Hello,

We are a toy company supplying two large retail chains. They review our range every year on returns and shelf space, so a new line has to survive play and fit their tray. We need a remote control boxing robot toy, sold singly or in pairs for sparring, 100,000 a year.

Each player steers a robot with our existing infrared controller, from in front of it or behind it. The robot drives forwards and backwards and turns on smooth tables and floors, at 0.2 m/s or more. It throws a right and a left, one at a time, and they must look different. Each fist travels at least 35 mm, within 0.2 s. Two robots standing toe to toe must be able to hit each other. A punch on the face or upper chest must be counted before it knocks the robot over, and shown by light and sound.

It should look like an armoured fighter. With its arms at rest it must fit a tray space 240 mm high, 210 mm wide and 160 mm deep, and weigh no more than 550 g.

Our charger takes our standard NiMH pack: 2.4 V, 0.5 Ah, 29 x 15 x 30 mm. Use as many as you need, but give us 27 minutes of play. Packs come out for charging. Their compartments must need a tool to open, and no fastener may come loose when they do.

Children will grab it. With the legs held, it should take a 20 N push backwards on either fist, the face or the chest, and 50 N on its back, without lasting damage. It must meet EN 71-1 and EN 62115. Use is indoors.

Regards,
Product manager

## Design

Coordinates: origin on the floor under the waist, x to the robot's left, y back, z up, in mm.

**1. What a bout asks of the robot**

I plan for 450 g, or 4.4 N, and a height of 218 mm. Three cases set the design.
- Toe to toe: the toes reach 60 mm ahead of the waist and the opponent's collars 31 mm. A fist must therefore pass its own toes by 60 - 31 = 29 mm.
- Tipping: with the mass over the waist and the heel support 35 mm back, a push at z = 190 tips the robot at 4.4 x 35 / 190 = 0.8 N. Hits must register below that.
- Abuse: 50 N on the back at z = 190 puts 50 x 68.5 = 3,400 N mm on the hip screws at z = 121.5.

**2. Wheels hidden in the boots**

Walking loses. At 0.2 m/s, steps of 20 mm would mean ten a second. Each boot instead has a 24 mm wheel and an 8 mm toe roller, so the robot turns by driving its wheels against each other on a 67 mm track.

A size 130 motor gives 1 mN m at 10,000 rpm. Stages of 8:32, 10:35 and 10:36 make 50.4:1, so the wheel turns at 198 rpm and the robot runs at 0.25 m/s. Reaching that in 0.2 s takes 0.45 x 0.25 / 0.2 = 0.56 N, or 7 N mm at the axles. The two drives give 30 N mm each.

A skid 27 mm behind the axle hangs 0.5 mm off the floor and catches a robot rocked back by a blow. This limits it to smooth floors.

**3. One motor for two punches**

A motor per arm would add 17.5 g and a second gear train. It would also need a fifth bridge output, when three motors and the speaker already fill two dual bridges. Only one punch is thrown at a time, so one rotor at the waist serves both arms: turned one way it pushes the right arm's link, the other way the left's.

The motor stands in a tower and the rotor turns round it, which uses the waist's width twice. Stages of 8:30, 10:40 and an internal 12:64 make 80:1, or 750 degrees/s and a rated 50 N mm. The return spring asks at most about 15 N mm of the arm. Over the whole stroke the right arm turns about 1.7 times as far as the rotor, so that averages no more than 26 N mm at the rotor. Swinging an arm of about 39 g out in 0.15 s adds some 17 N mm on average.

A child can also push a fist back against the gears. Two acetal spring arms in the clutch wheel slip at about 42 N mm, or 42 x 64 / 12 = 224 N mm at the rotor. The motor's stall gives about 146 N mm there, so normal punches don't slip it.

**4. Fists that keep pointing forward**

A rigid arm turned 79 degrees at the shoulder would turn its fist by 79 degrees too. Each arm is therefore a parallelogram of shoulder block, 45 mm upper arm, forearm and rear link.

The two arms differ to suit their punches.
- The right arm's plane falls outward by 20 degrees. The arm swings up to 79 degrees and its fist goes about 41 mm forward.
- The left arm's plane falls by 45 degrees. The arm starts 38 degrees ahead and swings up to 55, so its fist sweeps inward and up: the hook.

At full reach both fists stand about 51 mm past the toes. They also stand about 51 mm (right) and 30 mm (left) off centre, so the player must turn the robot to aim.

An extension spring in each forearm returns the arm, but it can't turn the gears back. The controller reverses the motor until a home switch, riding on a cam on the rotor's hub, changes over at the middle.

**5. A head that nods to count**

An accelerometer would also feel the robot's own punches. I hang the head on a cross pin at z = 209 instead. A rib 12 mm below it presses a 0.35 N switch that closes after 0.6 mm, or 3 degrees. A blow on the face scores at 0.35 x 12 / 19 = 0.22 N at the chin and about 0.5 N at the top of the mask.

The collars stand 9 mm ahead of the face and would shield it. Collars and grille therefore ride on a lever hinged at z = 166, whose nose pushes the chin. A blow at z = 185 scores at about 0.3 N.

**6. Packs low, plugs that can't be swapped**

The robot draws about 5.3 W on average. One pack would give 2.2 A and under 14 minutes. Two in series give 4.8 V at 1.1 A: 0.5 / 1.1 = 0.45 h. They sit in the calves, where their weight steadies the robot. Each door hangs on two hooks and has one captive screw in a brass insert.

The board sits in the hood. Its receiver looks out through a frosted cap that wraps over the top, so it sees front and back. The left leg, right leg and torso harnesses have 6, 7 and 8 pins. The leads climb through knees, thighs and an open notch behind the rotor. The arms need none.

**7. Armour as structure**

At 100,000 a year nearly everything is injection moulded. The main shells are halves with 1.5 mm walls and draft, drawn along y, and their screws enter from behind so the front stays clean.
- ABS: shells, arms, soles and gearbox cases. The metallic blue and silver pieces are sprayed.
- Acetal and PA6: gears, alternating so that unlike plastics run together. The PA6 links slide on the acetal rotor.
- PC: the frosted shin windows and hood cap, and the black shoulder caps, for strength.
- TPE: tyres.
- Steel: cold-headed, knurled pins and axles pressed into plastic.

**Making**
- Side cores form only what the main pull can't: ankle seats, roller forks, screw pillars, shoulder-block holes and the knee caps' faces.
- Tower and rotor bore are both held to ±0.075 mm. The 0.26 mm of play then never falls below 0.11 mm.
- Bought: three motors, two packs, speaker, switches, lamps, connectors, dowels, door screws and inserts, and fifty 2.3 x 8 thread-forming screws.

**Assembly and service**
1. Build the punch gearbox, wheel drives, soles, arms, head and chest as groups.
2. Lay the pelvis front on its face. Add the gearbox, boot fronts, feet and knee caps, and lay the harnesses in the open shells.
3. Close the pelvis and boots. Add skirts, trims, packs and doors.
4. Drop in the rotor and punch motor, then screw on the motor cap.
5. Fix the torso back, hang both arms on its screw wells, slide in the neck and close the chest.
6. Add the hood, board, plugs, hood cap and hood back.

The player opens only the battery doors. Two screws in the hood's back give access to the board.

**Check against the brief**
- Tray space: met, at 218 mm high, about 190 wide and 142 deep.
- Mass, 550 g: met on the 450 g estimate for the model as drawn; the reinforcements, with a further pack if one is needed, may add 100 g at most and have still to be weighed up.
- Speed: met, 0.25 m/s at rated load, on smooth floors only.
- Fist travel: met, about 40 mm left and 57 mm right along the chord. Time: estimated at 0.12 to 0.16 s, to be tested.
- Different punches: met. Toe-to-toe reach: met, 51 mm against 29, if the player aims.
- Counting before tipping: met by calculation on the face below about z = 203, on the collars and on the grille above about z = 173. Higher on the face, close to the head's pin, and lower on the grille, close to the lever's hinge, the robot tips first: missed there. Missed too on the chest armour beside the grille, which is fixed and counts nothing. The lever's hinge must move down, the chest armour must give way onto the lever, whose wings already lie under it, and the head's pin onto a switch of its own, wired in parallel with the first; forces and stops have to be worked out.
- Light and sound: met, by lamps in the shins and a speaker in the chest. The lamp and the receiver under the hood cap aren't in the model yet and must be added to the board.
- Control from front and back: range to be tested. In a pair, each robot must obey only its own controller; whether the controllers have separate codes is a question for the buyer, still open.
- Play time: 27 minutes at the estimated draw, with nothing over for the weight of the reinforcements, nor for what NiMH cells lose at 1.1 A against the 0.1 A at which they are rated. A miss is therefore expected: the mean draw must come down or a further pack find room, to be tested with the reinforcements in.
- Pack and tool access: met; each door's screw stays in the door. The brief doesn't name the pack's plug, so the buyer must confirm the one I assumed, with 2 pins at 2.5 mm.
- 20 N on the fists: missed on present estimates. First yield is expected at 16 to 23 N on the left, in the pelvis or boot back; a push on the right fist loads the pelvis and boots too. The shoulder caps are PC, because in ABS the right one would yield at 15.5 to 19 N, and the left, whose arm rests at 38 degrees instead of 5, from 15.5 x cos 5 / cos 38 = 19.6 N. PC yields at about 60 MPa against 45 for ABS, which lifts the right cap to at least 15.5 x 60 / 45 = 20.7 N and the left to 26 N, to be tested. The right one has only 3% in hand on an estimate, so it must be thickened as well.
- 20 N on face and chest: to be tested, with a miss expected on the face and possible on the chest. At z = 197 the push puts 20 x 75.5 = 1,510 N mm on the hip screws, at z = 185 still 20 x 63.5 = 1,270, and from behind the seam there is expected to yield at 1,160 to 1,510.
- 50 N on the back: missed. The pelvis seam is expected to yield at 17 to 22 N. I traded strength there for thin shells and a waist full of gears. It is the first thing to reinforce, before the moulds are cut: the seam needs 50 / 17 = 2.9 times the strength, from ribs, thicker walls and more screws. The boot backs must be worked out with it, for the pushes on both fists, face and chest too, within the 100 g still free.
- EN 71-1 and EN 62115: to be tested.
- 100,000 a year: met by the chosen processes. The boot moulds shut off along the pull at three places and need watching for wear.

I haven't yet drawn the changes to pelvis, boot backs, right shoulder cap and hit counting into the model that follows. Pelvis and boot backs hold up its release, because a child can break them; so do the hit counting and the cap, because they alter the moulds of head, chest and cap, and the play time, because a further pack would need room in the moulds.

design.py (build123d, millimetres) builds the pieces and their assembly, and ends with product, the parts list, where each made piece names the folder of its shop programs. Its other words: bodies: what moves as one, the first standing still; joins: how the copies of a body hold; joints: a tree, each at 0 in the pose drawn; stops: copies that meet at the end of a range; loops: pins that close a linkage; couples: gears, screws, belts and cables; followers: pushed along until they touch; rolls: how it runs on the floor; springs: their two ends; cables: drawn only; order: each copy with the way it comes from, and how far; show: about six seconds of the product at work; along: threaded on before the wire is fixed; yearly: how many are made in a year; spec: the ratings, loads, sizes and flows of such a product; drives: what moves each axis; tools: tool points with their payload; tolerances: datums, sizes and fits that matter, by piece. Part 1 of 4:

FILE: design.py
"""Remote control boxing robot toy: three motors, two four-bar arms, wheels in the boots and a head that counts hits."""
import math
from functools import cache
from itertools import combinations

from build123d import *


# Left and right are the robot's own: its left is +x. The boots are mirror images; the arms differ in tilt, rest and link.
# Mouldings
WALL, RIB, DRAFT, FINE_DRAFT, PLAY, GATE_ROOM = 1.5, 1.2, 1.0, 0.6, 0.15, 0.6
# Thread-forming screws 2.3 x 8: a boss with a pilot hole meets a well that sinks the head
SCREW_D, SCREW_L, SCREW_HEAD, PILOT, SCREW_CLEAR, BOSS, WELL, WELL_BORE, SPIGOT = 2.3, 8, 4.4, 1.86, 2.6, 4.6, 7.0, 4.8, 1.0
PEG, PEG_HOLE = 2.4, 2.5
# A battery door's screw is M2.5 x 10 with a waist, in a brass insert; its thread draws back into the door and stays there
DOOR_THREAD, DOOR_PITCH, DOOR_SCREW_L, WAIST_D, CAPTIVE_HOLE, INSERT_D, INSERT_L = 2.5, 0.45, 10, 1.9, 2.2, 3.5, 4
# Knurled steel pins and plain gear shafts
ROLLER_PIN_D, PIN_D, SHOULDER_PIN_D, PIN_GRIP, PIN_PLAY, PIN_RIM, PIN_HEAD_H, LEAD_IN = 2.5, 3, 4, 0.04, 0.15, 0.9, 0.9, 0.5
SHAFT_D, SHAFT_TIGHT, SHAFT_SEAT, GEAR_BORE, SHAFT_FREE, HEAD_PIN_L, SHAFT_L, PUNCH_SHAFT_L = 2.0, 1.97, 2.03, 2.1, 2.15, 12, 14, 16
# Gears: module 0.5, 20 degrees; pinions are shifted out and wheels in
MODULE, SHIFT, BACKLASH, MESH_PLAY, RING_PLAY, GATE_R = 0.5, 0.3, 0.04, 0.05, 0.02, 2.7
# Size 130 motor (FA-130 can)
MOTOR_D, MOTOR_FLATS, MOTOR_L, MOTOR_NOSE, MOTOR_TAIL, MOTOR_SHAFT, MOTOR_TEETH = 20.1, 15.1, 25, 6.15, 9.9, 9.5, 8

# Legs: the shells part at LEG_Y; shin and knee lean out by SPLAY about the knee
LEG_Y, KNEE_X, KNEE_Z, SPLAY, FOOT_X, BOOT_Z = -11, 23, 96, 7, 33.5, 6.5
ANKLE, ANKLE_D, ANKLE_BORE, ANKLE_OUT, ANKLE_IN, ANKLE_CAP = (4, 37.5), 19, 16, 63, 4.8, (7, 3.1)
CALF_Y, HEEL_Y = 26.5, 40
# Foot, from the sole up: height, half width at the seam, half width and y of the toe's corners, y of its middle
FOOT_ROWS = [(BOOT_Z, 27.5, 26.6, -53, -60), (11, 27.4, 25.4, -50.5, -56.5), (19.5, 26.5, 21, -44, -48.5), (25, 25.5, 21.5, -30.5, -38), (33, 20, 9, -23, -28)]
# Corners (x, y, z) of the facets of the left boot
SHIN_SEAM = [(6.1, 11), (60.9, 11), (62.5, 33), (60.5, 44), (54.5, 59), (47.5, 78), (38, 80), (13, 77), (5.5, 71.5)]
SHIN_FRONT = [(8, -16, 71), (13, -17, 76), (38, -17, 79), (45, -16, 77.5), (20, -22, 66), (35, -22, 68), (22, -25, 50), (37, -25, 52), (24, -26, 28), (41, -26, 28),
              (8, -16, 38), (58, -15, 42), (7, -16, 11), (60, -16, 11)]
SHIN_PLATES = [[(45, -19, 79), (40.5, -21, 80.5), (41.5, -24, 70), (35, -27.5, 63), (37, -28.5, 52.5), (46.5, -25.5, 53.5), (48.5, -21.5, 64.5), (59.8, -15, 43.5), (54, -12.5, 59), (47.2, -12.5, 77.5), (36, -20, 48)],
               [(6.5, -19, 72), (9, -21, 77), (11, -24, 66.5), (20.5, -27.5, 61), (21.5, -28.5, 50.5), (14, -25.5, 48), (8, -21.5, 56), (6.5, -15, 39), (6, -12.5, 71.5), (22, -20, 44)]]
SHIN_WINGS = [[(60.5, -15, 40.5), (53.5, -22, 43), (37.5, -28.5, 52), (34.5, -29.5, 41), (43.5, -34, 30.5), (51, -35, 24), (53.5, -34, 23.5), (62.2, -15, 33), (57.8, -25, 20), (47, -30, 38), (40, -24, 27)],
              [(6.3, -15, 34.5), (11, -22, 38), (20.5, -28.5, 49), (27.5, -29.5, 39.5), (23.5, -34, 32.5), (21, -35.5, 26.5), (17, -34.5, 26), (8.5, -22, 26), (17.5, -29, 37), (25, -24, 26)]]
SHIN_VENTS = [[(46.8, 45.7), (53.4, 42.5), (52.2, 26.7), (46.5, 35.3)], [(13.4, 38.3), (15.2, 39.6), (18.3, 31), (16.9, 28.4)]]
CALF = [(6, 9, 70), (13, 12, 74), (38, 12, 77), (46, 9, 75), (12, CALF_Y, 64), (44, CALF_Y, 64), (50, CALF_Y, 56), (53, CALF_Y, 24), (12, CALF_Y, 24), (6, 17, 60), (54, 14, 58), (59.5, 15, 44),
        (61.5, 16, 30), (6.5, 20, 11), (60.5, 20, 11)]
HEEL = [(6, LEG_Y, BOOT_Z), (61, LEG_Y, BOOT_Z), (6.1, LEG_Y, 11), (60.9, LEG_Y, 11), (7, 29, BOOT_Z), (60, 29, BOOT_Z), (14, HEEL_Y, BOOT_Z), (53, HEEL_Y, BOOT_Z), (14, HEEL_Y, 13), (53, HEEL_Y, 13),
        (7.3, 28, 16), (59.7, 28, 16), (12, 24, 26), (55, 24, 26)]
# Half of the corners of what is symmetric about the foot's middle
TOE_RIDGE = [(3.2, -41.5, 29.3), (3.2, -45, 27), (3.2, -51.5, 17), (10.5, -56.5, 9.5), (10.5, -45, 19.5), (8, -34, 25)]
TOE_BAR = [(2, -43, 29.3), (2, -46.3, 28), (2, -52, 18.5), (2, -51, 17)]
TOE_SLOT = (-2.95, 2.95, 16.1, 31)
TOE_GROOVE, GROOVE_W, GROOVE_DEPTH = [(12.5, BOOT_Z - 1), (14, 14.5), (18.8, 19), (18.5, 23)], 0.8, 0.45
# Half of the corners of what is symmetric about the shin, from the knee's centre
FRAME_Y, WINDOW_T = -30.3, 1.1
WINDOW_FRAME = [(7.4, FRAME_Y, -33), (7.7, FRAME_Y, -44), (2.3, FRAME_Y, -59.5)]
WINDOW = [(5, -35.4), (5.3, -43.8), (1.3, -54.5)]
KNEE_COLLAR = [(14, -20, -17.5), (5, -24.5, -17), (4, -24, -27), (11, -21, -24), (11, -15, -12.5), (6, -21, -12.5)]
KNEE_SCOOP, SCOOP_DEPTH = [(6.8, -18.3), (12.3, -18.3), (6.3, -22.3)], 1.2
KNEE_TAB = [(5.8, -26.5, -16), (3.8, -26, -29), (5.5, -22, -14.5)]
KNEE_STEPS = [(0, 13.3), (9.5, 13), (10, 11.5), (12.6, 11), (13, 9.6), (15.2, 9), (15.6, 7), (15.9, 0)]  # along the axis, radius
KNEE_ROOM = [(0, 11.7), (8.3, 11.5), (9, 10), (11.3, 9.6), (11.8, 8.1), (13.9, 7.5), (14.3, 0)]
KNEE_HOUSE = [(11.5, 0, 9), (9.6, 0, 17.5), (8.5, 9.5, 17.3), (9.5, 11, 8), (10, 0, -22), (9, 10, -22)]  # y from the seam
KNEE_GUARD = [(5, -23, 17.6), (5, -30, 10), (4, -31, -1), (3, -29.5, -11.5), (5.5, -27, -8), (9, -24, 11.5), (9, -26, 3), (9, -25.5, -5.5), (7.5, -22, 17), (6, -23.5, -11.5)]
KNEE_STRIPE, KNEE_PEGS, KNEE_CAP_D, KNEE_CAP_STEM, KNEE_CAP_FLANGE = [(1.6, -1.3), (2.6, -10.5)], (7, -6), 10.5, 3.2, 5.2
KNEE_GROOVE = [(5.4, 14.5), (6.6, 9), (6.6, 0), (4.4, -8.5)]
THIGH_SPIGOT, SPIGOT_END = 7.4, -7  # half width, and end below the knee's centre
BOOT_SCREWS = [((37, 68), -13), ((20, 30.5), -21), ((46, 30.3), -21)]  # (x, z), y of the joint
KNEE_SCREW = ((KNEE_X, KNEE_Z), LEG_Y + THIGH_SPIGOT)  # it clamps the thigh's back wall between the two boot shells
# Battery bay in the calf, for a pack of two 2/3 AA cells
PACK, BAY_X, BAY_Y, BAY_Z, BAY_TOP = (29, 30, 15), 31, -1, 37.5, 52.9
# The pack's socket latches in the calf's wall above the bay, and its plug stands out of it under a blister of the door
PACK_SOCKET, PACK_SOCKET_Z, SOCKET_MOUTH, PACK_GRIP, PACK_PITCH = (7.6, 5, 13), 57.7, 1.7, (7.4, 4.6, 6.3), 2.5
DOOR_TOP, DOOR_DEPTH, DOOR_SCREW_Z, DOOR_HOOK_X, DOOR_HOOK_W, DOOR_SLIDE, BLISTER = 61, 3, 32.5, 9.5, 4, 1.7, (6.5, 39.5, 41, 63.7)  # the blister's half width, y, bottom and top
LAMP_Z, LAMP_Y = -30, -17.5  # in the shin's frame
# Trims along the outer and inner side of the foot
TRIM_OUT = [(61.7, -49, 7.3), (60.7, -47, 12), (62.8, -16, 7.3), (62.8, -16, 14.5), (62.6, -2, 14.5), (62.6, -2, 7.3)]
TRIM_FLARE = [(66.5, -15, 8), (67.3, 17, 7.3), (66.5, 17, 17), (63.6, 11, 24.5), (63.6, -6, 21), (63, -17, 7.3), (63, 19.5, 7.3)]
TRIM_IN = [(5.4, -49, 7.3), (6.4, -47, 12), (4.6, -16, 7.3), (4.6, -16, 15), (4.7, 10, 24), (4.7, 19, 17), (4.7, 19, 7.3)]
TRIM_KEY = (4, 12.4, 13.6)  # half length, bottom and top of a key that sits in the boot's seam

# Sole and wheel drive, from the foot's middle
SOLE_Z, SOLE_TOP, RIM_Z, RIM_HALF, SKID_Z, SKID_Y = 1.2, 8.1, 10.2, 24.4, 0.5, 35
SOLE = [(15, -48.5), (22.6, -42), (23, LEG_Y), (22.5, 28), (16.5, 37)]  # half of its outline
ROLLER_Y, ROLLER_D, ROLLER_W, ROLLER_PIN = -53.5, 8, 4, 8
WHEEL_Y, WHEEL_D, WHEEL_W, HUB_D, AXLE_L = 8, 24, 8, 19, 23
DRIVE_TEETH = [(MOTOR_TEETH, 32), (10, 35), (10, 36)]  # 50.4 : 1
DRIVE_RISE, DRIVE_LEVELS = (12, 0, -4), [(8.7, 11), (11.4, 13.7), (14.1, 16.8)]  # degrees by which each shaft lies above the one behind it; x of the three meshes
CASE_X, LID_X, CASE_SCREWS, CASE_FEET, FEET_Z = 5.5, 17, [(-31.7, 13.7), (21.3, 14)], [(0, -8.5), (0, 24)], 10.5
SHAFT_X, LID_SPIGOT = 6.3, 3.7

# Pelvis: half of its corners
BELT_Z, DECK_Z = 143, 144.5
PELVIS_SEAM = [(24, BELT_Z), (24, 125), (6, 119)]
PELVIS_FRONT = [(23.5, -17, BELT_Z), (18.5, -22.5, BELT_Z), (7, -27.5, BELT_Z), (7, -27.5, 128), (18.5, -22.5, 128), (23.5, -17, 128), (3, -26.5, 120.5)]
PELVIS_BACK = [(23.3, 18, BELT_Z), (15, 27, BELT_Z), (15, 27, 127), (23.3, 18, 125.5), (6, 24, 119.5)]
THIGH_SEAM = [(9, 128), (21, 136), (31.5, 124.5), (31.3, 115.3), (29.5, 114.7), (11.7, 112.6), (9.5, 116)]
THIGH_FRONT = [(22, -21, 132), (15, -21.5, 129), (25.5, -22.5, 118.5), (18.5, -22.5, 117.5), (31, -14.5, 124), (31, -14.5, 116), (10.5, -16, 117), (27, -19.5, 114.4), (14, -19.5, 113)]
THIGH_STRIP = [(22.6, 117.5), (25, 118), (24.6, 128), (22, 129.5)]
THIGH_BACK = [(22, 3, 132), (14, 3, 129), (26, 1.5, 118), (15, 1.5, 117), (31, -3, 124), (31, -4, 116), (27, -2, 114.4), (14, -2, 113)]
PELVIS_SCREWS = [((22, 121.5), -13), ((-22, 121.5), -13), ((0, 124.4), -9.5)]
DECK_SCREWS = [((s * 10.7, 138.2), 22) for s in (1, -1)]  # from the pelvis into pillars under the deck
PELVIS_MOUTH = [(15, -21), (20.3, -16), (20.5, LEG_Y), (20.1, 15), (13, 23.2)]
DECK = [(7.2, -27.6), (19.5, -23.5), (24.2, -20), (24.2, 18.5), (15.5, 27.5)]
WAIST_PLATE = [(21.5, -23, 142.6), (21, -23.5, 135), (8, -29.2, 142.6), (7.5, -29.3, 128), (16.7, -25, 123), (5.5, -28.3, 119), (18.5, -24.8, 128)]
WAIST_VEE = [(19.8, -25.9, 136.6), (16.2, -27.6, 137), (5.5, -31.4, 131), (-1, -31.6, 129), (-1, -30.8, 117.3), (3, -30.8, 117.3), (5.5, -30.7, 121.6)]
WAIST_WING = [(24, -21.3, 142.6), (24, -21.3, 138), (19, -24.6, 142.6), (19, -24.4, 137)]
WAIST_RIBS = [[(20.3, -25.6, 142), (17.8, -26.8, 142), (15.9, -27.7, 136.2), (19.9, -25.8, 136.4)], [(12.8, -28.7, 141.4), (16, -27.3, 141.2), (14.4, -28.2, 138), (9, -30.3, 134.4), (7.6, -30.8, 135.8), (11.1, -29.6, 138.9)],
              [(3, -30.4, 141), (9.6, -29.6, 141.2), (8.2, -30.1, 138.8), (3, -30.6, 136.5)], [(20.6, -25.2, 134.8), (19.4, -26, 134.6), (10.6, -29.7, 125.2), (9.8, -29.8, 123), (17.8, -26.6, 129.2)],
              [(18, -26.1, 127.8), (17.6, -26, 124.6), (15, -27, 121.8), (7, -29.2, 119), (7, -29.2, 120.2), (10, -29, 121.6)]]
BUCKLE = [(3, -30.7, 144), (5, -32, 135), (2.5, -32.3, 137.5), (4, -31, 131)]
BUCKLE_BOSS = [(1.5, -33.3, 136.8), (4.1, -33.2, 134.2), (1.1, -32.8, 124), (5.4, -31.4, 134.2), (2, -31.2, 122.4)]
WAIST_PEGS = [(5, 131), (-5, 131)]
SKIRT_Y, SKIRT_X, SKIRT_TOP, SKIRT_PEG = -4, 24.4, 146.6, (21.9, 6)
SKIRT = [(18, 13, SKIRT_TOP), (27.5, 10, SKIRT_TOP), (18, 16.7, 142), (26.5, 16.7, 140), (29.5, 8, 144.5), (35.5, 8, 134.5), (31.5, 16.7, 126), (41.3, 6, 119.5), (37, 12, 116)]  # y from its middle
SKIRT_LINE = (26.5, 36, 10.4, 11.2)
SKIRT_HEM = [(10, 150), (SKIRT_X - 0.2, 150), (SKIRT_X + 0.3, 137), (29.5, 127), (32, 125.5), (36, 117), (42, 119), (42, 110), (10, 110)]

# Punch drive, round the waist's axis
PUNCH_TEETH = [(MOTOR_TEETH, 30), (10, 40), (12, 64)]  # 80 : 1; the last is internal
TRAY_Z, LOW_GEAR, MID_GEAR, TOP_GEAR = 129.2, (131, 134.6), (135.6, 138.1), (138.6, 141.6)
TRAY, TRAY_TOP, TRAY_SILL = [(6.6, -25.8), (17.5, -21.1), (21.8, -16.3), (22.3, LEG_Y), (21.6, 16.2)], 141.2, 134
TRAY_SCREWS, WIRE_NOTCH = [(17, 12), (-17, 12), (-16.5, -14), (-11.5, -3.5)], (4, 15.3)  # the notch for the leads is open to the back: its half width and its front
DECK_RIB_X, DECK_RIB = (8.4, 10.6), [(-3, BELT_Z), (-3, 139.3), (4.7, 139.3), (6, 134.5), (14, 134.5), (16, 136), (16, BELT_Z)]
TOWER_R, TOWER_Z, ROTOR_R, ROTOR_PLAY, FLANGE_T, CAP_SCREWS_AT = 12.5, 153.8, 14.8, 0.13, 2.5, [(0, -9.9), (2.8, 9.9), (-2.8, 9.9)]
SECTOR, SECTOR_R, SLOT_R, ROTOR_SWING = 62, 18.4, (15.3, 18.8), 47
STAR_R, STAR_TEETH, CLUTCH_ARM_R, CLUTCH_ARM, CLUTCH_ROOM = (4.1, 4.7), 18, (6.4, 7.5), 62, 8.15  # slip clutch: radii, and the angle that each spring arm spans
HOME, HOME_RAMP = (8.4, -11), 30  # the home switch stands on the motor cap, over a cam on the rotor's hub; the slope of the cam
LUG_T, LUG_Z, FINGER_D = 3.8, (147, 151), 4.4
# root: how far a lug reaches ahead of its finger's line, and behind it. At rest the fingers stand 2 degrees short of the links
LUG = {1: dict(radius=50, angle=23, root=(4.4, 1.6), top=168.5, crest=155, heel=(37, 148.5), knee=(48.5, 150), shoulder=(34, 153)),
       -1: dict(radius=54, angle=20, root=(3.6, 2.4), top=173, crest=163.5, heel=(40, 149), knee=(53, 159), shoulder=(37, 160.5))}

# Torso: half of its corners; the shells part at y = 0
FLOOR_Z, NECK_Z, BACK_Y = 151.7, 187.3, 24
TORSO_SEAM = [(22.5, FLOOR_Z), (29.9, 161), (29.9, 174), (26, NECK_Z)]
CHEST = [(3, -23.2, FLOOR_Z), (11, -20, FLOOR_Z), (20, -10, FLOOR_Z), (3, -24.5, 160), (5, -27, 174), (13, -25, 176), (5, -27, 183), (9, -23.5, NECK_Z), (21, -20, 169), (28.5, -11, 174), (29.8, -5, 161.5),
         (29.8, -4, 174), (24, -14, 185), (18, -19, 160)]
BACK = [(18, 15, FLOOR_Z), (6, 23, FLOOR_Z), (26, 16, 162), (16, BACK_Y, 160), (26, 17, 176), (16, BACK_Y, 185), (22, 16, NECK_Z), (12, 22.5, NECK_Z)]
YOKE_SEAM = [(15.5, 194.5), (22, 193.5), (26.5, 186), (24, 174), (14, 176)]
YOKE_FRONT = [(16, -12, 191.5), (21, -12, 191.7), (27, -13, 183), (14.5, -23, 183), (17, -25.5, 178), (22.5, -22, 177), (24, -18, 186)]
YOKE_BACK = [(16, 10, 194), (21, 10, 193), (24, 14.5, 186), (15, 14.5, 186)]
YOKE_CREST = [(18, 5, 195.8), (22.3, 5, 194.3), (18.5, 9, 195.5), (21.5, 9, 194), (20, 5, 190)]
APRON, APRON_Y, APRON_Z = [(3, -23.2), (11, -20), (16.4, -14)], -13.9, 144.8
BELLY = [[(10.5, -21.3, 149.5), (6, -23.6, 145.5), (-1, -24.5, 145.5), (-1, -25, 147.7), (5, -24, 148)], [(7, -23, 152), (-1, -24.8, 148.8), (-1, -24.6, 152)], [(2.5, -25.8, 162), (2, -25.4, 158.5), (-1, -25.4, 157.5), (-1, -26, 162)],
         [(-0.5, -24.6, 153), (0.8, -24.6, 153), (4.7, -24.5, 157.4), (3.4, -25, 157.4)]]
CHEST_STRIPS = [[(17.3, -23.6, 170.5), (19, -22.4, 169.5), (13.4, -22, 160.3), (11.9, -22.8, 161.7)], [(7.2, -27.6, 177), (8.2, -27.4, 176.7), (7.2, -26.9, 170), (6.3, -27.1, 170.3)]]
PECTORAL = [(14.8, -5, 196), (22, -4, 195), (25.7, -6, 191), (29, -14, 184.5), (29, -18, 182), (24, -25, 175.5), (16.3, -28.7, 177.5), (12.5, -26, 184), (14.5, -14, 192.5), (21, -13, 193.3), (24, -23, 172.8), (15, -27, 172)]
PECTORAL_PAD = [(20, -14, 194.3), (26, -18, 189), (24.8, -23.5, 184.5), (20, -28, 181.3), (16.2, -28.3, 181), (16.7, -24, 187.5), (16.5, -15, 193)]
BLADE = [(12.5, -26.5, 184), (16.3, -28.7, 177.5), (8.8, -28.3, 173.7), (4.9, -26.3, 161.3), (6, -24, 152.3), (8.2, -23.3, 152.3), (16.3, -26, 171.5), (7.7, -26.8, 161.5), (12.3, -28.8, 174)]
FLANK = [(32.7, -4, 176), (32.7, -5, 161), (31.5, -7, 158.7), (24.3, -9, 152), (16, -17.5, 152), (11.5, -21.7, 152.2), (15.7, -22.3, 159.7), (21, -22, 169), (25.5, -19.5, 173.5), (29.5, -13, 180), (25.5, -18.5, 178),
         (28.7, -15, 166.5), (19.5, -20.8, 160.5)]
FLANK_RIB = [(31.3, -10, 175), (31.6, -10.5, 164), (21.5, -21.6, 161), (19, -22.8, 162), (27.5, -17.5, 168)]
GRILLE = [(2.2, -27, 187.7), (3.5, -30, 186.2), (5.7, -30, 182), (5.3, -29.3, 172.3), (1.8, -27.8, 165.3), (4.3, -30.3, 183), (4, -30, 173)]
SLOT_PITCH, SLOT_W, SLOT_Z = 2.7, 1.3, (174.5, 182)
COLLAR = [(3.6, -24.5, 191.6), (8, -24.5, 191.6), (10.6, -25.5, 189.4), (11, -30, 184.7), (8.3, -31, 180.3), (6.4, -31, 180.3), (6.5, -31, 185), (3.6, -27.5, 188.6), (8, -29, 188.5)]
COLLAR_PEG, GRILLE_PEGS = (8.2, 184.7), (170, 184.6)
# Grille and collars stand before the chin, where the fists land. They ride on a lever in the chest's wall, whose nose nods the head
LEVER_AT, LEVER_SWING, LEVER_BACK, TRUNNION_D, TRUNNION_X, LEVER_TOP = (-23.3, 166), 6.5, -23, 2.2, 8, 191.3
LEVER = [(5.2, 164.4), (5.7, 172), (5.7, 179.3), (8.9, 179.3), (11.2, 181.5), (13.8, 181.5), (13.8, 184), (11.4, 184.6), (11.4, NECK_Z)]
EYE, TORSO_MEET = (17, 180), -13  # the upper screws pass through the eyes of the shoulder blocks
TORSO_SCREWS = [((s * x, z), y) for s in (1, -1) for (x, z), y in ((EYE, TORSO_MEET), ((17.5, 160.1), -7))]
SPINE_SCREWS = [((s * 9, 160.1), 17.5) for s in (1, -1)]  # from the back into pillars on the motor cap
ARMOUR_SCREWS, ARMOUR_PEG = [((s * 24.5, 168.5), -8) for s in (1, -1)], (10.7, 169.7)
SPEAKER_D, SPEAKER_Y, SPEAKER_Z = 27, -19, 171.3

# Hood, which holds the board; its shells part at HOOD_Y
HOOD_Y, HOOD_END = 31, 44
HOOD_SEAM = [(12.3, 215), (21.5, 207), (26.8, 186), (21, 171), (0, 216.3)]
HOOD_FRONT = [(12, BACK_Y, 214), (20.5, BACK_Y, 206.5), (26, BACK_Y + 1, 186), (19.5, BACK_Y, 172), (23, BACK_Y, 186)]
HOOD_HORN = [(19.8, 16, 192.5), (14, 17, 200), (23.8, 19, 197), (17, 19, 207.5), (12.6, 19.5, 211.8), (12.6, 27, 214.8), (21.3, 24, 207), (26.5, 23, 187), (14, 22, 189)]
HOOD_BROW = [(14, 20.5, 208), (12, 20.5, 211.5), (11.5, 27, 214.5), (0, 27, 215.6), (0, 20.5, 212.3)]
HOOD_BACK = [(11, 39, 212), (19, 41, 204), (24.5, 41, 186), (19.5, 41.5, 172), (10, HOOD_END, 207), (22, HOOD_END, 187), (18, HOOD_END, 173.5), (17, HOOD_END, 202)]
HOOD_CAP = [(12.3, 18.7, 209.8), (12.3, 18.7, 212.5), (7, 19, 214.2), (12.3, 27, 216.3), (6, 27, 217.7), (12.3, HOOD_Y, 216.6), (6, HOOD_Y, 218)]
HOOD_CAP_BACK, HOOD_CAP_Z, HOOD_WINDOW = [(10.6, 38.6, 213), (5.5, 39, 213.4), (10, 41.8, 209.9)], 209.5, 10.2  # the cap wraps over the top, to see the player behind
HOOD_CAP_NOTCH = [(9.3, 208), (6.7, 212.3)]
HOOD_SCREWS, BOARD_SCREWS = [(s * x, z) for s in (1, -1) for x, z in ((12, 176), (10.8, 183))], [(17.5, 197), (-17.5, 197)]
PLUG_WINDOW = (-9.3, 9.3, 174, 180)  # the harness passes through back and hood with its plugs on
BOARD_Y, BOARD_Z, BOARD_T = 29, 192, 1.6
# Left leg, right leg and torso each have their own pin count, so that their plugs can't be swapped; the right leg's last way stays empty
HEADERS, POWER_SWITCH, SWITCH_TRAVEL = [((-14.5, -8.5), 90, 6), ((14.5, -7.5), 90, 7), ((0, -7), 0, 8)], (0, 1.5), 2.4  # on the board, seen from behind; place, angle and pins
DISH, DISH_Y = (6, 3.5), 39.3  # the switch's lever lies sunk in a finger dish: half sizes and y of its floor
SWITCH_PINS, SWITCH_PIN_D = (-4.7, 0, 4.7), 1.5
BOARD = [(6.5, -10), (6.5, -17), (19.5, -17), (23, -7), (19, 12), (11.5, 18.6), (8.4, 18.6), (8.4, 23.4)]  # half of its outline; the tongue reaches up into the cap

# Wiring: 26 AWG to packs and motors, 30 AWG to the rest. Ways of the left leg's bundle and the torso's, and of the leads that join them
WIRE_D, THIN_WIRE_D, WIRE_PITCH, PLUG_PITCH, PLUG_H, WIRE_LOOP = 1.0, 0.7, 1.05, 2, 8, 3.2
LEG_WAY = [(20.4, -12.9, 86.5), (18.35, -12.2, 95.4), (18.2, -12.7, 114), (14.5, -9.9, 123.5), (12.5, -1, 125.8), (8.5, 12, 125.6), (6, 19.3, 130.5), (3, 19, 137), (1.2, 18.6, 143),
           (1.2, 18.3, 153), (1.2, 17.5, 170), (1.2, 21.7, 175.7), (1.3, 30, 176)]
TORSO_WAY = [(0, 17, 178.8), (0, 24, 178.8), (0, 30, 178.8)]
MOTOR_WAY = {1: [(13.3, -17, 24.5), (10, -11, 38.5), (15, -10.3, 62)], -1: [(53.5, -17, 27), (52, -11, 37), (38, -10, 50), (22, -10, 65.5)]}
PACK_WAY, PLUG_WAY = [(BAY_X - 1, 2, 58.5), (26, -8, 64)], (8.8, 33, 177)

# Head: it hangs on a cross pin and nods back by HEAD_SWING
HEAD_Y, HEAD_Z, HEAD_R, CHIN_Z, HEAD_PIVOT, HEAD_SWING = -5, 203.2, 13.4, 190, 209, 10
HEAD_CREST = [(2.6, -5.5, 217), (2.7, -10, 216.2), (3.5, -15.5, 212.6), (4.4, -18.6, 208), (0, -19.8, 206), (1.6, -19.6, 206.4), (5, -15, 209)]
HEAD_JEWEL = [(1.6, -16.5, 212.4), (1.6, -19, 209)]
HEAD_BROW = [(1, -19.3, 204.6), (7.6, -16.4, 206.3), (8, -16, 204.8), (2.5, -18.8, 203.8)]
HEAD_STRIPE = [(9.3, -8.5, 213), (10.5, -8.5, 211.8), (6.3, -16.2, 207), (7.6, -15.6, 206.6), (8.6, -13, 210.6), (9.6, -13, 209.6)]
HEAD_CHEEK = [(14, -7, 205), (12, -9.5, 209), (10.2, -15, 202.5), (5.2, -18.6, 198.5), (5.5, -17.5, 193.5), (11.5, -11, 196.5), (13.4, -8, 199.5)]
HEAD_JAW = [(12.3, -8, 197.5), (11.3, -12, 197.8), (6.8, -17, 193), (6.2, -16, 190.3), (10.5, -8, 191)]
HEAD_TUSK = [(4.7, -18.8, 201.8), (5.3, -19, 198.3), (2.6, -20, 199.3)]
HEAD_MASK = [(0, -21, 200.5), (5.2, -19.8, 195.7), (0, -22, 196.8), (3.5, -20, 190.3), (0, -21, 190.3), (5.8, -16.5, 191)]
HEAD_NOSE = [(0, -20.3, 205.5), (1.3, -19.6, 204), (0, -20.5, 202)]
HEAD_SLIT, CREST_LINE = (-0.35, 0.35, 192, 199), (2.3, 2.9, 208, 211.8)
HEAD_EYE = [(2.6, 202.6), (5, 201.8), (8, 204.3), (3.3, 203.5)]
HEAD_SCREWS = [((s * 7.4, 201.5), HEAD_Y) for s in (1, -1)]
NECK_W, NECK_Y = 6.6, (-4, 3)
HIT = (1, -6.5, 197)  # the middle of the hit switch's face
SWITCH_W, SWITCH_H, SWITCH_STEM, SWITCH_STROKE, SWITCH_TRIP, SWITCH_TAILS = 5.8, 5.5, 4, 2.4, 0.6, 3  # hit and home switch

# Arms. In an arm's frame x runs outward, y back and z along the shoulder pin
ARM = {1: dict(origin=(32.5, 0, 185.5), tilt=45, rest=38, yaw=-14, pivot=(14, 12), block=(-5.5, 17.6), swing=55, bow=[(7, 9), (32, 5)], rise=(9, 22)),
       -1: dict(origin=(-34.5, 0, 183.5), tilt=20, rest=5, yaw=3.5, pivot=(8, 14), block=(-9, 11.6), swing=79, bow=[], rise=(24, 31))}
UPPER_ARM, ARM_T, ARM_W, HUB_R, GAP = 45, 6.5, 10, 8, 0.3
ARM_BELLY, ARM_RIDGE, ARM_PANEL, ARM_BANDS = (15, 36, -2.5), (26.5, 37, 13), (26, 32.5, 4.8), (24, 34.5)  # from, to, z; bands round the beam
ARM_ROOM, HUB_FLOOR, ELBOW_EYE = (8.2, 40.8, 3.3), 2.2, (-2.5, 8.7)  # the beam's hollow: from, to, half width; the ends of the elbow's eye
BLOCK_Z, BLOCK_BACK, CAP_R, CAP_NOSE, CAP_Z, LINK_Z, LINK_W, LINK_EYE = -7.5, 19, 9.2, 10, 12.5, -14, 3.6, 6.4
# Where the link's underside starts to rise, its height at the far eye, and the underside of the forearm's tail. The links hang up to 5 mm low, for the fingers to bear on
LINK_SLOPE, LINK_END_Z, TAIL_Z, TAIL_R = 10, -8.3, -3.5, 3.5
CAP_LEG, LEG_L, LEG_R, LEG_PEG, STOP_R, STOP_KEY, STOP_RIB = (-1.8, 11.2), 4.5, 2.2, 3.5, (3.85, 6.25), 45, 14  # the key and the ribs that it meets: half of their angles
PAD_PEG, PAD_PEG_D, SHOULDER_PIN, LINK_PIN, ELBOW_PIN, SHOULDER_PIN_Z, ELBOW_PIN_Z = 5.6, 3, 18.5, 13.7, 22, 11.3, -6.2
PAD = [[(-8.5, 8, 13), (-10, 6, 22), (-2.5, 5, 31), (8, 5.5, 29.7), (17, 5, 26), (-6, 11, 13.5), (-6.5, 10.5, 21), (-1, 10.5, 26.5), (13, 10.5, 23), (19, 8, 14)],
       [(4, 10.8, 20), (13, 10.3, 22.5), (16.5, 4.8, 25.8), (27, 6, 15.5), (19, 12, 7.3), (12, 12.5, 9), (18, 11, 16), (5, 5, 27)]]
PAD_PANELS = [[(-5.3, 12.6, 14), (-5.3, 12.3, 19.5), (-0.5, 12, 25), (11.5, 12, 22.3), (12.5, 12.6, 14), (-0.9, 10.2, 26.4), (12.7, 10.2, 23), (-6.2, 10.3, 20.8)],
              [(6, 12.5, 18.5), (12.5, 12.4, 18), (18.5, 12.4, 14), (19, 13, 7.6), (11.5, 13.2, 9), (20.3, 10, 14.3), (14, 10.3, 19.5)]]
PAD_DENT = (-6.3, -3.6, 6.2, 7.6)
PAD_HEM = [(-14, 12.7), (6.5, 14.8), (11.5, 9), (19, 7.4), (28, 16), (28, 0), (-14, 0)]
# Forearm, from the elbow pin; corners from its middle line, which lies FOREARM_X outside the pin
FOREARM_X, LID_Z, FOREARM_FLOOR = 5, 17, -7.5
FOREARM = [(13, -40, LID_Z), (13.3, 5, LID_Z), (11, 10, LID_Z), (12.6, -38, 5), (9, -41, 1), (12.8, -20, -3.5), (10, -20, FOREARM_FLOOR), (12.8, 5, -3.5), (10, 9.5, FOREARM_FLOOR)]
FIST = [(11.3, -64, LID_Z), (12, -34, LID_Z), (11, -63.5, 3.5), (11.5, -36, 4), (9.5, -61, 1.5), (9.5, -38, 2)]
FINGER_PITCH, FINGER_R, FINGER_Y, FINGER_Z = 5.6, 2.7, -64, 0
THUMB = [[(-8, -57, LID_Z), (-17, -53, LID_Z), (-18, -44, LID_Z), (-8, -38, LID_Z), (-19, -57, 2), (-18.5, -47, 1), (-17, -59, -2.5), (-15.5, -48, -2), (-8, -59, 0), (-8, -42, 2)],
         [(-17.5, -61.5, 1), (-17, -61, -3), (-4, -62.5, -4), (-3, -63, 0), (-3.5, -55, -3.7), (-15.5, -54, -3)]]
GUARD = [[(11.8, -66, 18.5), (7.5, -67.5, 21.5), (4.7, -55, 35), (5, -48, 34.5), (12, -62, 22), (9.5, -53, 31), (11.5, -41, 24), (9, -67.7, 18.5)],
         [(14.6, -55, 18.5), (14.4, -53, 24), (9, -46, 28.5), (5, -28, 31), (11.5, -22, 26.5), (15, -14, 20), (5, -5, 27), (11, 0, 22.5), (13.5, 3, 18.5), (9, 9.5, 18.5)]]
GUARD_DENT, GUARD_FIN = (2.8, -60, -53.5), [(9.5, -19, 29.5), (11.3, -19, 28.7), (14, -16, 23), (9.5, -14, 28), (13, -12, 23)]
GUARD_RIM, GUARD_SLOT = [(12.5, -66.5, 20), (9.4, -68.5, 20), (12.7, -59, 20)], (8.6, 10.6, -41, -28)
FOREARM_SCREWS, GUARD_SCREW, GUARD_PEG = [((FOREARM_X + 5, -13), 9), ((FOREARM_X + 2, -50), 9)], -32, -6
SPRING_PEG, SPRING_ANGLE, SPRING_ANCHOR, SPRING_Z, SPRING_D, SPRING_WIRE, HOOK_D = 5.8, 245, (3.5, -38), 9.3, 3.6, 0.35, 2.2


# Shapes that the mouldings are built from
def point(axis, at, t):
    """The point that lies at t along the axis and at the pair 'at' on the other two."""
    return {"x": (t, *at), "y": (at[0], t, at[1]), "z": (*at, t)}[axis]


def across(axis, p):
    return tuple(v for v, name in zip(p, "xyz") if name != axis)


def polar(radius, angle, about=(0, 0)):
    return about[0] + radius * math.cos(math.radians(angle)), about[1] + radius * math.sin(math.radians(angle))


def flipped(points, k=0):
    return [(*p[:k], -p[k], *p[k + 1:]) for p in points]


def both(points, k=0):
    """Half of an outline or of a set of corners, completed by its mirror image."""
    return [*points, *(p for p in flipped(points, k)[::-1] if p[k])]


def rectangle(x0, x1, y0, y1):
    return [(x0, y0), (x1, y0), (x1, y1), (x0, y1)]


def dot(a, b):
    return a[0] * b[0] + a[1] * b[1] + a[2] * b[2]


def cross(a, b):
    return a[1] * b[2] - a[2] * b[1], a[2] * b[0] - a[0] * b[2], a[0] * b[1] - a[1] * b[0]


def sewn(polygons):
    return Solid(Shell([Face(Wire.make_polygon(p)) for p in polygons])).fix()


@cache
def facet_planes(corners):
    """Normal and distance of each facet of the convex body that the corners span."""
    found = {}
    for a, b, c in combinations(corners, 3):
        n = cross([q - p for p, q in zip(a, b)], [q - p for p, q in zip(a, c)])
        if (size := math.hypot(*n)) > 1e-6:
            for n in ([v / size for v in n], [-v / size for v in n]):
                if all(dot(n, p) < dot(n, a) + 1e-7 for p in corners):
                    found[tuple(round(v, 5) + 0 for v in n)] = (n, dot(n, a))
    return list(found.values())


def polyhedron(planes):
    """The convex body behind all the planes."""
    polygons = []
    for n, d in planes:
        u = Plane((0, 0, 0), z_dir=n).x_dir
        u = (u.X, u.Y, u.Z)
        ring = [[d * c + 900 * (i * p + j * q) for c, p, q in zip(n, u, cross(n, u))] for i, j in rectangle(-1, 1, -1, 1)]
        for m, e in planes:
            if m is not n:
                past, kept = [dot(m, p) - e for p in ring], []
                for p, q, s, t in zip(ring, ring[1:] + ring[:1], past, past[1:] + past[:1]):
                    kept += [p] * (s <= 0) + ([[a + (b - a) * s / (s - t) for a, b in zip(p, q)]] if s * t < 0 else [])
                ring = kept
        ring = [tuple(p) for p, q in zip(ring, ring[1:] + ring[:1]) if math.dist(p, q) > 1e-6]
        polygons += [ring] * (len(ring) > 2)
    return sewn(polygons)


def crown(corners, axis, base, wall=0.0, draft=DRAFT):
    """A faceted dome through the corners that stands, with draft, on the plane at base. With wall: the room inside it, or if negative a coat on it."""
    k = "xyz".index(axis)
    way = math.copysign(1, sum(p[k] - base for p in corners))
    pull, lean = point(axis, (0, 0), way), math.radians(draft)
    planes = []
    for n, d in facet_planes(tuple({*corners, *(point(axis, across(axis, p), base) for p in corners)})):
        if dot(n, pull) > math.sin(lean):
            planes.append((n, d - wall))
        elif dot(n, pull) > -0.5:
            side = [v / math.hypot(*across(axis, n)) * (i != k) for i, v in enumerate(n)]
            n = [v * math.cos(lean) + p * math.sin(lean) for v, p in zip(side, pull)]
            if all(dot(n, m) < 1 - 1e-10 for m, _ in planes):
                planes.append((n, max(dot(side, p) for p in corners) * math.cos(lean) + way * base * math.sin(lean) - wall))
    return polyhedron([*planes, ([-v for v in pull], -way * base + (wall > 0))])


def plate(corners, depth=4, wall=0.0):
    """A small raised facet on a front face, rooted 'depth' behind its rearmost corner."""
    return crown(corners, "y", max(p[1] for p in corners) + depth, wall)


def inset(outline, by):
    turn = math.copysign(1, sum(p[0] * q[1] - p[1] * q[0] for p, q in zip(outline, outline[1:] + outline[:1])))
    normals = [(turn * (p[1] - q[1]) / math.dist(p, q), turn * (q[0] - p[0]) / math.dist(p, q)) for p, q in zip(outline, outline[1:] + outline[:1])]
    return [tuple(v + by * (a + b) / (1 + m[0] * n[0] + m[1] * n[1]) for v, a, b in zip(p, m, n)) for p, m, n in zip(outline, normals[-1:] + normals, normals)]


def prism(outline, axis, start, end, draft=FINE_DRAFT):
    """An outline extruded from start to end; it narrows by the draft, or widens if that is negative."""
    low = [point(axis, p, start) for p in outline]
    high = [point(axis, p, end) for p in inset(outline, abs(end - start) * math.tan(math.radians(draft)))]
    return sewn([low, high, *([low[i - 1], low[i], high[i], high[i - 1]] for i in range(len(low)))])


def post(at, axis, start, end, d, draft=FINE_DRAFT):
    """A round post, d across at start, which narrows by the draft."""
    base, length = Plane(point(axis, at, start), z_dir=point(axis, (0, 0), end - start)), abs(end - start)
    if not draft:
        return Solid.make_cylinder(d / 2, length, base)
    return Solid.make_cone(d / 2, d / 2 - length * math.tan(math.radians(draft)), length, base)


def lead_in(at, axis, mouth, way, d, size=LEAD_IN):
    """The chamfer at the mouth of a bore that runs on along 'way'."""
    return post(at, axis, mouth, mouth + way * size, d + 2 * size, 45)


def lozenge(circles, axis, start, end, draft=FINE_DRAFT):
    """The belt line round circles (u, v, radius), listed anticlockwise, extruded with draft."""
    ways = [math.degrees(math.atan2(b[1] - a[1], b[0] - a[0]) - math.acos((a[2] - b[2]) / math.dist(a[:2], b[:2]))) for a, b in zip(circles, circles[1:] + circles[:1])]
    rims = []
    for t, less in ((start, 0), (end, abs(end - start) * math.tan(math.radians(draft)))):
        arcs = [[point(axis, polar(c[2] - less, a + (b - a) % 360 * f, c), t) for f in (0, 0.5, 1)] for c, a, b in zip(circles, ways[-1:] + ways, ways)]
        rims.append(Wire([e for p, q in zip(arcs, arcs[1:] + arcs[:1]) for e in (Edge.make_three_point_arc(*p), Edge.make_line(p[2], q[0]))]))
    return Solid.make_loft(rims, ruled=True)


def turned(profile, arc=360):
    """A profile of (radius, z) revolved about z; a pair of points in it is an arc through the first to the second."""
    with BuildPart() as part:
        with BuildSketch(Plane.XZ):
            with BuildLine():
                at = profile[0]
                for step in [*profile[1:], profile[0]]:
                    at = (ThreePointArc(at, *step) if isinstance(step[0], tuple) else Line(at, step)) @ 1
            make_face()
        revolve(axis=Axis.Z, revolution_arc=arc)
    return part.part.solid()


def union(solids):
    with BuildPart() as part:
        add(list(solids))
    return part.part


def slab(axis, start, end):
    return prism(rectangle(-300, 300, -300, 300), axis, start, end, 0)


def mirrored(shape):
    return shape.mirror(Plane.YZ)


def other_hand(shape):
    with BuildPart() as part:
        add(mirrored(shape))
    return part.part


def handed(side, shape):
    return shape if side > 0 else other_hand(shape)


def shell(skin, room, inside=(), beyond=None):
    """The skin hollowed by the room, with the bosses and ribs 'inside' trimmed to it. They may stand out into 'beyond', past the parting."""
    with BuildPart() as hollow:
        add(room)
        if inside:
            add(list(inside), mode=Mode.SUBTRACT)
    with BuildPart() as part:
        add(skin)
        add(hollow.part, mode=Mode.SUBTRACT)
        if beyond:
            add([stub for s in inside if (stub := s & beyond)])
    return part.part


def bosses(screws, axis, way, length=60):
    return [post(at, axis, meet, meet + way * length, BOSS, -FINE_DRAFT) for at, meet in screws]


def pilots(screws, axis, way, depth=SCREW_L - 0.3):
    return [post(at, axis, meet - way, meet + way * depth, PILOT) for at, meet in screws]


def wells(screws, axis, way, length=70):
    return [post(at, axis, meet - way * SPIGOT, meet + way * length, WELL, -FINE_DRAFT) for at, meet in screws]


def well_bores(screws, axis, way, length=70):
    """The socket that locates the boss, with its lead-in, the hole for the shank and the bore that sinks the head."""
    return [s for at, meet in screws for s in (post(at, axis, meet, meet - way * 25, BOSS + 2 * PLAY, -FINE_DRAFT), lead_in(at, axis, meet - way * SPIGOT, way, BOSS + 2 * PLAY, 0.3),
                                               post(at, axis, meet - way, meet + way * 3, SCREW_CLEAR, 0), post(at, axis, meet + way * WALL, meet + way * length, WELL_BORE, -FINE_DRAFT))]


def pillars(screws, base):
    """Pillars that stand on the level 'base' and take screws from behind."""
    return [prism(rectangle(x - BOSS / 2, x + BOSS / 2, y - SCREW_L - 3, y - SPIGOT - 0.2), "z", base, z + math.copysign(BOSS / 2 + 0.1, z - base)) for (x, z), y in screws]


def with_pilots(body, screws):
    """A side core adds a round nose and a pilot hole to each pillar."""
    with BuildPart() as part:
        add([body, *(post(at, "y", meet - SPIGOT - 0.5, meet, BOSS - 0.2, 0) for at, meet in screws)])
        add(pilots(screws, "y", -1), mode=Mode.SUBTRACT)
    return part.part


def seam(outline, y):
    return [(x, y, z) for x, z in outline]


# The skin: outer bodies, and with a wall the rooms inside them
SHIN = Location((KNEE_X, 0, KNEE_Z), (0, -SPLAY, 0))


def swung(at, angle, about):
    """A point of a frame that is turned by the angle and set down at 'about'."""
    return polar(math.hypot(*at), math.degrees(math.atan2(at[1], at[0])) + angle, about)


def shin_corners(half):
    return [point("y", swung((x, z), SPLAY, (KNEE_X, KNEE_Z)), y) for x, y, z in both(half)]


def paired(corner_sets):
    return [c for left in corner_sets for c in (left, flipped(left))]


def foot_corners(half):
    return [(FOOT_X + x, y, z) for x, y, z in both(half)]


@cache
def foot(wall=0.0):
    rims = []
    for k, (z, wide, toe, corner, tip) in enumerate(FOOT_ROWS):
        z += wall * (1 if k == 0 else -1 if k == len(FOOT_ROWS) - 1 else -0.5)
        back, corner, tip = LEG_Y + (wall > 0), corner + wall * (1.9 if k == 0 else 0.9), tip + wall * (2.1 if k == 0 else 0.9)
        rise = math.tan(math.radians(FINE_DRAFT)) * (1 if k == 0 else -1 if k == len(FOOT_ROWS) - 1 else 0)
        a, b, m, c, d = ((FOOT_X + s * (x - wall), y, z + rise * (LEG_Y - y)) for s, x, y in ((-1, wide, back), (-1, toe, corner), (0, 0, tip), (1, toe, corner), (1, wide, back)))
        rims.append(Wire([Edge.make_line(a, b), Edge.make_three_point_arc(b, m, c), Edge.make_line(c, d), Edge.make_line(d, a)]))
    return Solid.make_loft(rims, ruled=True)


@cache
def knee(way, wall=0.0):
    """The front (-1) or back half of the knee, in the shin's frame."""
    barrel = turned(both([(r, x) for x, r in (KNEE_ROOM if wall else KNEE_STEPS)[::-1]], 1))
    with BuildPart() as part:
        add(barrel.moved(Location((0, LEG_Y, 0), (0, 90, 0))))
        add(slab("y", LEG_Y - way * (wall > 0), LEG_Y + way * 40), mode=Mode.INTERSECT)
        add(crown([(x, LEG_Y + way * y, z) for x, y, z in both(KNEE_HOUSE)], "y", LEG_Y, wall))
    return part.part


@cache
def boot_front_skin(wall=0.0):
    with BuildPart() as part:
        add([crown(seam(SHIN_SEAM, LEG_Y) + SHIN_FRONT, "y", LEG_Y, wall), foot(wall), knee(-1, wall).moved(SHIN)])
        add([crown(c, "y", LEG_Y, wall) for c in (*SHIN_PLATES, *SHIN_WINGS, shin_corners(KNEE_COLLAR))])
        add([plate(foot_corners(TOE_RIDGE), 6, wall), plate(shin_corners(WINDOW_FRAME), 8, wall), plate(shin_corners(KNEE_TAB), 5, wall)])
        if not wall:
            add(plate(foot_corners(TOE_BAR), 1))
    return part.part


@cache
def boot_back_skin(wall=0.0):
    return union([crown(seam(SHIN_SEAM, LEG_Y) + CALF, "y", LEG_Y, wall, FINE_DRAFT), crown(HEEL, "y", LEG_Y, wall, FINE_DRAFT), knee(1, wall).moved(SHIN)])


@cache
def pelvis_skin(way, wall=0.0):
    trunk, thigh = (PELVIS_FRONT, THIGH_FRONT) if way < 0 else (PELVIS_BACK, THIGH_BACK)
    spigot = shin_corners([(THIGH_SPIGOT, LEG_Y + way * THIGH_SPIGOT, z) for z in (SPIGOT_END, 26)])
    legs = paired([seam(THIGH_SEAM, LEG_Y) + thigh, spigot])
    return union(crown(c, "y", LEG_Y, wall, FINE_DRAFT) for c in (both(seam(PELVIS_SEAM, LEG_Y) + trunk), *legs))

@cache
def torso_skin(way, wall=0.0):
    trunk, yoke = (CHEST, YOKE_FRONT) if way < 0 else (BACK, YOKE_BACK)
    yoke = seam(YOKE_SEAM, 0) + yoke
    return union(crown(c, "y", 0, wall) for c in (both(seam(TORSO_SEAM, 0) + trunk), yoke, flipped(yoke)))


@cache
def hood_skin(way, wall=0.0):
    if way > 0:
        return crown(both(seam(HOOD_SEAM, HOOD_Y) + HOOD_BACK), "y", HOOD_Y, wall)
    return union([crown(both(seam(HOOD_SEAM, HOOD_Y) + HOOD_FRONT), "y", HOOD_Y, wall), *(crown(c, "y", HOOD_Y, wall) for c in (HOOD_HORN, flipped(HOOD_HORN), both(HOOD_BROW)))])


@cache
def head_skin(way, wall=0.0):
    r = HEAD_R - wall
    skull = turned([(0, CHIN_Z + wall - 0.3), (8.8 - wall / 2, CHIN_Z + wall - 0.3), (polar(r, -25, (0, HEAD_Z)), (r, HEAD_Z)), (polar(r, 45, (0, HEAD_Z)), (0, HEAD_Z + r))])
    with BuildPart() as part:
        add(skull.moved(Location((0, HEAD_Y, 0), (0, 0, -90 * way))))
        add(prism(rectangle(-30, 30, CHIN_Z + wall, 240), "y", HEAD_Y - way * (wall > 0), HEAD_Y + way * 40), mode=Mode.INTERSECT)
        if way < 0:
            add(plate(both(HEAD_MASK), 8, wall))
        if way < 0 and not wall:
            add([crown(both(HEAD_CREST), "y", HEAD_Y), plate(both(HEAD_JEWEL), 2), plate(both(HEAD_NOSE), 2)])
            add([crown(c, "y", HEAD_Y) for c in paired([HEAD_CHEEK, HEAD_JAW, HEAD_STRIPE])])
            add([plate(c, 3) for c in paired([HEAD_BROW, HEAD_TUSK])])
    return part.part


def forearm_corners(corners):
    return [(FOREARM_X + x, y, z) for x, y, z in corners]


@cache
def forearm_skin(wall=0.0):
    with BuildPart() as part:
        add([crown(forearm_corners(c), "z", LID_Z, wall) for c in (both(FOREARM), both(FIST), THUMB[0])])
        add(crown(forearm_corners(THUMB[1]), "z", LID_Z, wall))
        if not wall:
            tip = FINGER_R - 0.2
            finger = turned([(0, FINGER_Z), (polar(tip, -45, (0, FINGER_Z + tip)), (tip, FINGER_Z + tip)), (FINGER_R, LID_Z), (0, LID_Z)])
            with Locations([(FOREARM_X + (k - 1.5) * FINGER_PITCH, FINGER_Y) for k in range(4)]):
                add(finger.rotate(Axis.Z, 90))
    return part.part


@cache
def guard_skin(wall=0.0):
    return union(crown(both(c), "z", LID_Z + WALL, wall) for c in GUARD)


@cache
def pad_skin(wall=0.0):
    return union(crown(both(c, 1), "z", 5, wall) for c in PAD + PAD_PANELS)


def arm_frame(side):
    return Location(ARM[side]["origin"], (0, side * ARM[side]["tilt"], 0))


def in_arm(side, x, y, z=0.0):
    """A point of an arm's frame in the robot's."""
    return tuple(round(v, 6) for v in (arm_frame(side) * Pos(side * x, y, z)).position)


def elbow(side):
    return polar(UPPER_ARM, -ARM[side]["rest"])


def in_forearm(side, at):
    """A point of the forearm in the arm's frame."""
    return swung(at, ARM[side]["yaw"], elbow(side))


def tail(side):
    """The forearm's pin for the rear link, in the forearm's frame: with the two shoulder pins and the elbow it makes a parallelogram."""
    return swung(ARM[side]["pivot"], -ARM[side]["yaw"], (0, 0))


def arm_place(side, at=(0, 0), angle=0.0, z=0.0):
    return arm_frame(side) * Location((side * at[0], at[1], z), (0, 0, side * angle))


@cache
def block_skin(side, way, grown=0.0):
    inner, outer = ARM[side]["block"]
    rim = [(x, 0, z) for x in (inner, outer) for z in (-GAP, BLOCK_Z)]
    far = [(x, BLOCK_BACK, z) for x, _, z in rim] if way > 0 else [(x, y, z) for x, y in ((inner + 1, -6), (-2.5, -9), (4.5, -9), (outer - 0.5, -4)) for z in (-GAP, BLOCK_Z)]
    return crown([(side * x, y, z) for x, y, z in rim + far], "y", 0, -grown, FINE_DRAFT)


def gear_teeth(teeth, shift, start, end, thinner=BACKLASH, tip=1.0, root=1.25):
    """Involute teeth along z, the first on +x."""
    pitch = MODULE * teeth / 2
    base, outer, inner = pitch * math.cos(math.radians(20)), pitch + MODULE * (tip + shift), pitch - MODULE * (root - shift)

    def half_angle(r):
        roll = math.acos(min(base / r, 1))
        return math.degrees((MODULE * (math.pi / 2 + 2 * shift * math.tan(math.radians(20))) - thinner) / (2 * pitch) + 0.014904 - math.tan(roll) + roll)

    low, edges = max(base, inner), []
    for k in range(teeth):
        up, down = ([polar(r, 360 * k / teeth + s * half_angle(r)) for r in (low, (2 * low + outer) / 3, outer)][::-s] for s in (-1, 1))
        foot, next_foot = polar(inner, 360 * k / teeth + half_angle(low)), polar(inner, 360 * (k + 1) / teeth - half_angle(low))
        edges += [Edge.make_three_point_arc(*up), Edge.make_line(up[2], down[0]), Edge.make_three_point_arc(*down), Edge.make_line(foot, next_foot)]
        if low > inner:
            edges += [Edge.make_line(down[2], foot), Edge.make_line(next_foot, polar(low, 360 * (k + 1) / teeth - half_angle(low)))]
    return Solid.extrude(Face(Wire(edges)).moved(Pos(0, 0, start)), (0, 0, end - start))


def pinion_teeth(teeth, start, end):
    return gear_teeth(teeth, SHIFT, start, end, tip=0.9)


def wheel_teeth(teeth, start, end):
    return gear_teeth(teeth, -SHIFT, start, end, tip=1.05)


def mesh_distance(pair):
    return MODULE * sum(pair) / 2 + MESH_PLAY


def meshing(phase, at, teeth, other_at, other_teeth):
    """The angle of a gear at other_at whose gap faces a tooth of the gear at 'at'."""
    line = math.degrees(math.atan2(other_at[1] - at[1], other_at[0] - at[0]))
    return line + 180 + (180 - (phase - line) * teeth) / other_teeth


def motor_outline(axis, at, start, end, grown, draft=FINE_DRAFT):
    """The round can with its two flats."""
    half = MOTOR_FLATS / 2 + grown
    return (post(at, axis, start, end, MOTOR_D + 2 * grown, draft) & prism(rectangle(at[0] - MOTOR_D, at[0] + MOTOR_D, at[1] - half, at[1] + half), axis, start, end, draft)).solid()


def knurled_pin(d, length):
    """A headed pin; its origin is under the head, its shank points to -z and ends in a lead-in."""
    head = d / 2 + PIN_RIM
    return turned([(0, -length), (d / 2 - 0.3, -length), (d / 2, 0.4 - length), (d / 2, 0), (head, 0), (head, PIN_HEAD_H - 0.3), (head - 0.3, PIN_HEAD_H), (0, PIN_HEAD_H)])


# Boots
def sole_outline(grown=0.0):
    return [(FOOT_X + x + math.copysign(grown, x), y + grown * (y > LEG_Y) - grown * (y < LEG_Y)) for x, y in both(SOLE)]


def sole_rim(way, grown=0.0, reach=36):
    """The sole's rim, which wedges into a groove of each boot shell."""
    return prism(rectangle(-RIM_HALF - grown, RIM_HALF + grown, SOLE_TOP - grown, RIM_Z + grown), "y", LEG_Y, LEG_Y + way * reach)


def sole_shelves(way):
    """Ribs that lie on the sole's rim and carry the robot's weight."""
    return [prism(rectangle(FOOT_X + s * (RIM_HALF - 2), FOOT_X + s * 40, RIM_Z + 0.05, RIM_Z + 0.05 + RIB), "y", LEG_Y, LEG_Y + way * 55, -FINE_DRAFT) for s in (1, -1)]


def boot_openings(way):
    """For the sole, the thigh, the stems of the knee caps and the keys of the trims."""
    thigh = prism(rectangle(-THIGH_SPIGOT - PLAY, THIGH_SPIGOT + PLAY, 14, 22), "y", LEG_Y, LEG_Y + way * (THIGH_SPIGOT + 0.03))
    stems = post((LEG_Y, 0), "x", -20, 20, KNEE_CAP_STEM + 0.1, 0) - slab("x", -8, 8)
    reach, low, high = TRIM_KEY
    keys = [prism(rectangle(FOOT_X + s * 24, FOOT_X + s * 30, low - 0.1, high + 0.1), "y", LEG_Y, LEG_Y + way * (reach + 0.1)) for s in (1, -1)]
    return [prism(sole_outline(PLAY), "z", 0, SOLE_TOP + 1, 0), thigh.moved(SHIN), *(s.moved(SHIN) for s in stems.solids()), *keys]


def groove(outline, body, back, width=GROOVE_W):
    """A shallow groove round an outline on a front face; body is the skin less the groove's depth."""
    return prism(outline, "y", back, -70, -FINE_DRAFT) - prism(inset(outline, width), "y", back, back - 25, FINE_DRAFT) - body


def panel_line(points, width=GROOVE_W):
    """The outline of a line that runs down a face."""
    return points + [(x + width, z) for x, z in points[::-1]]
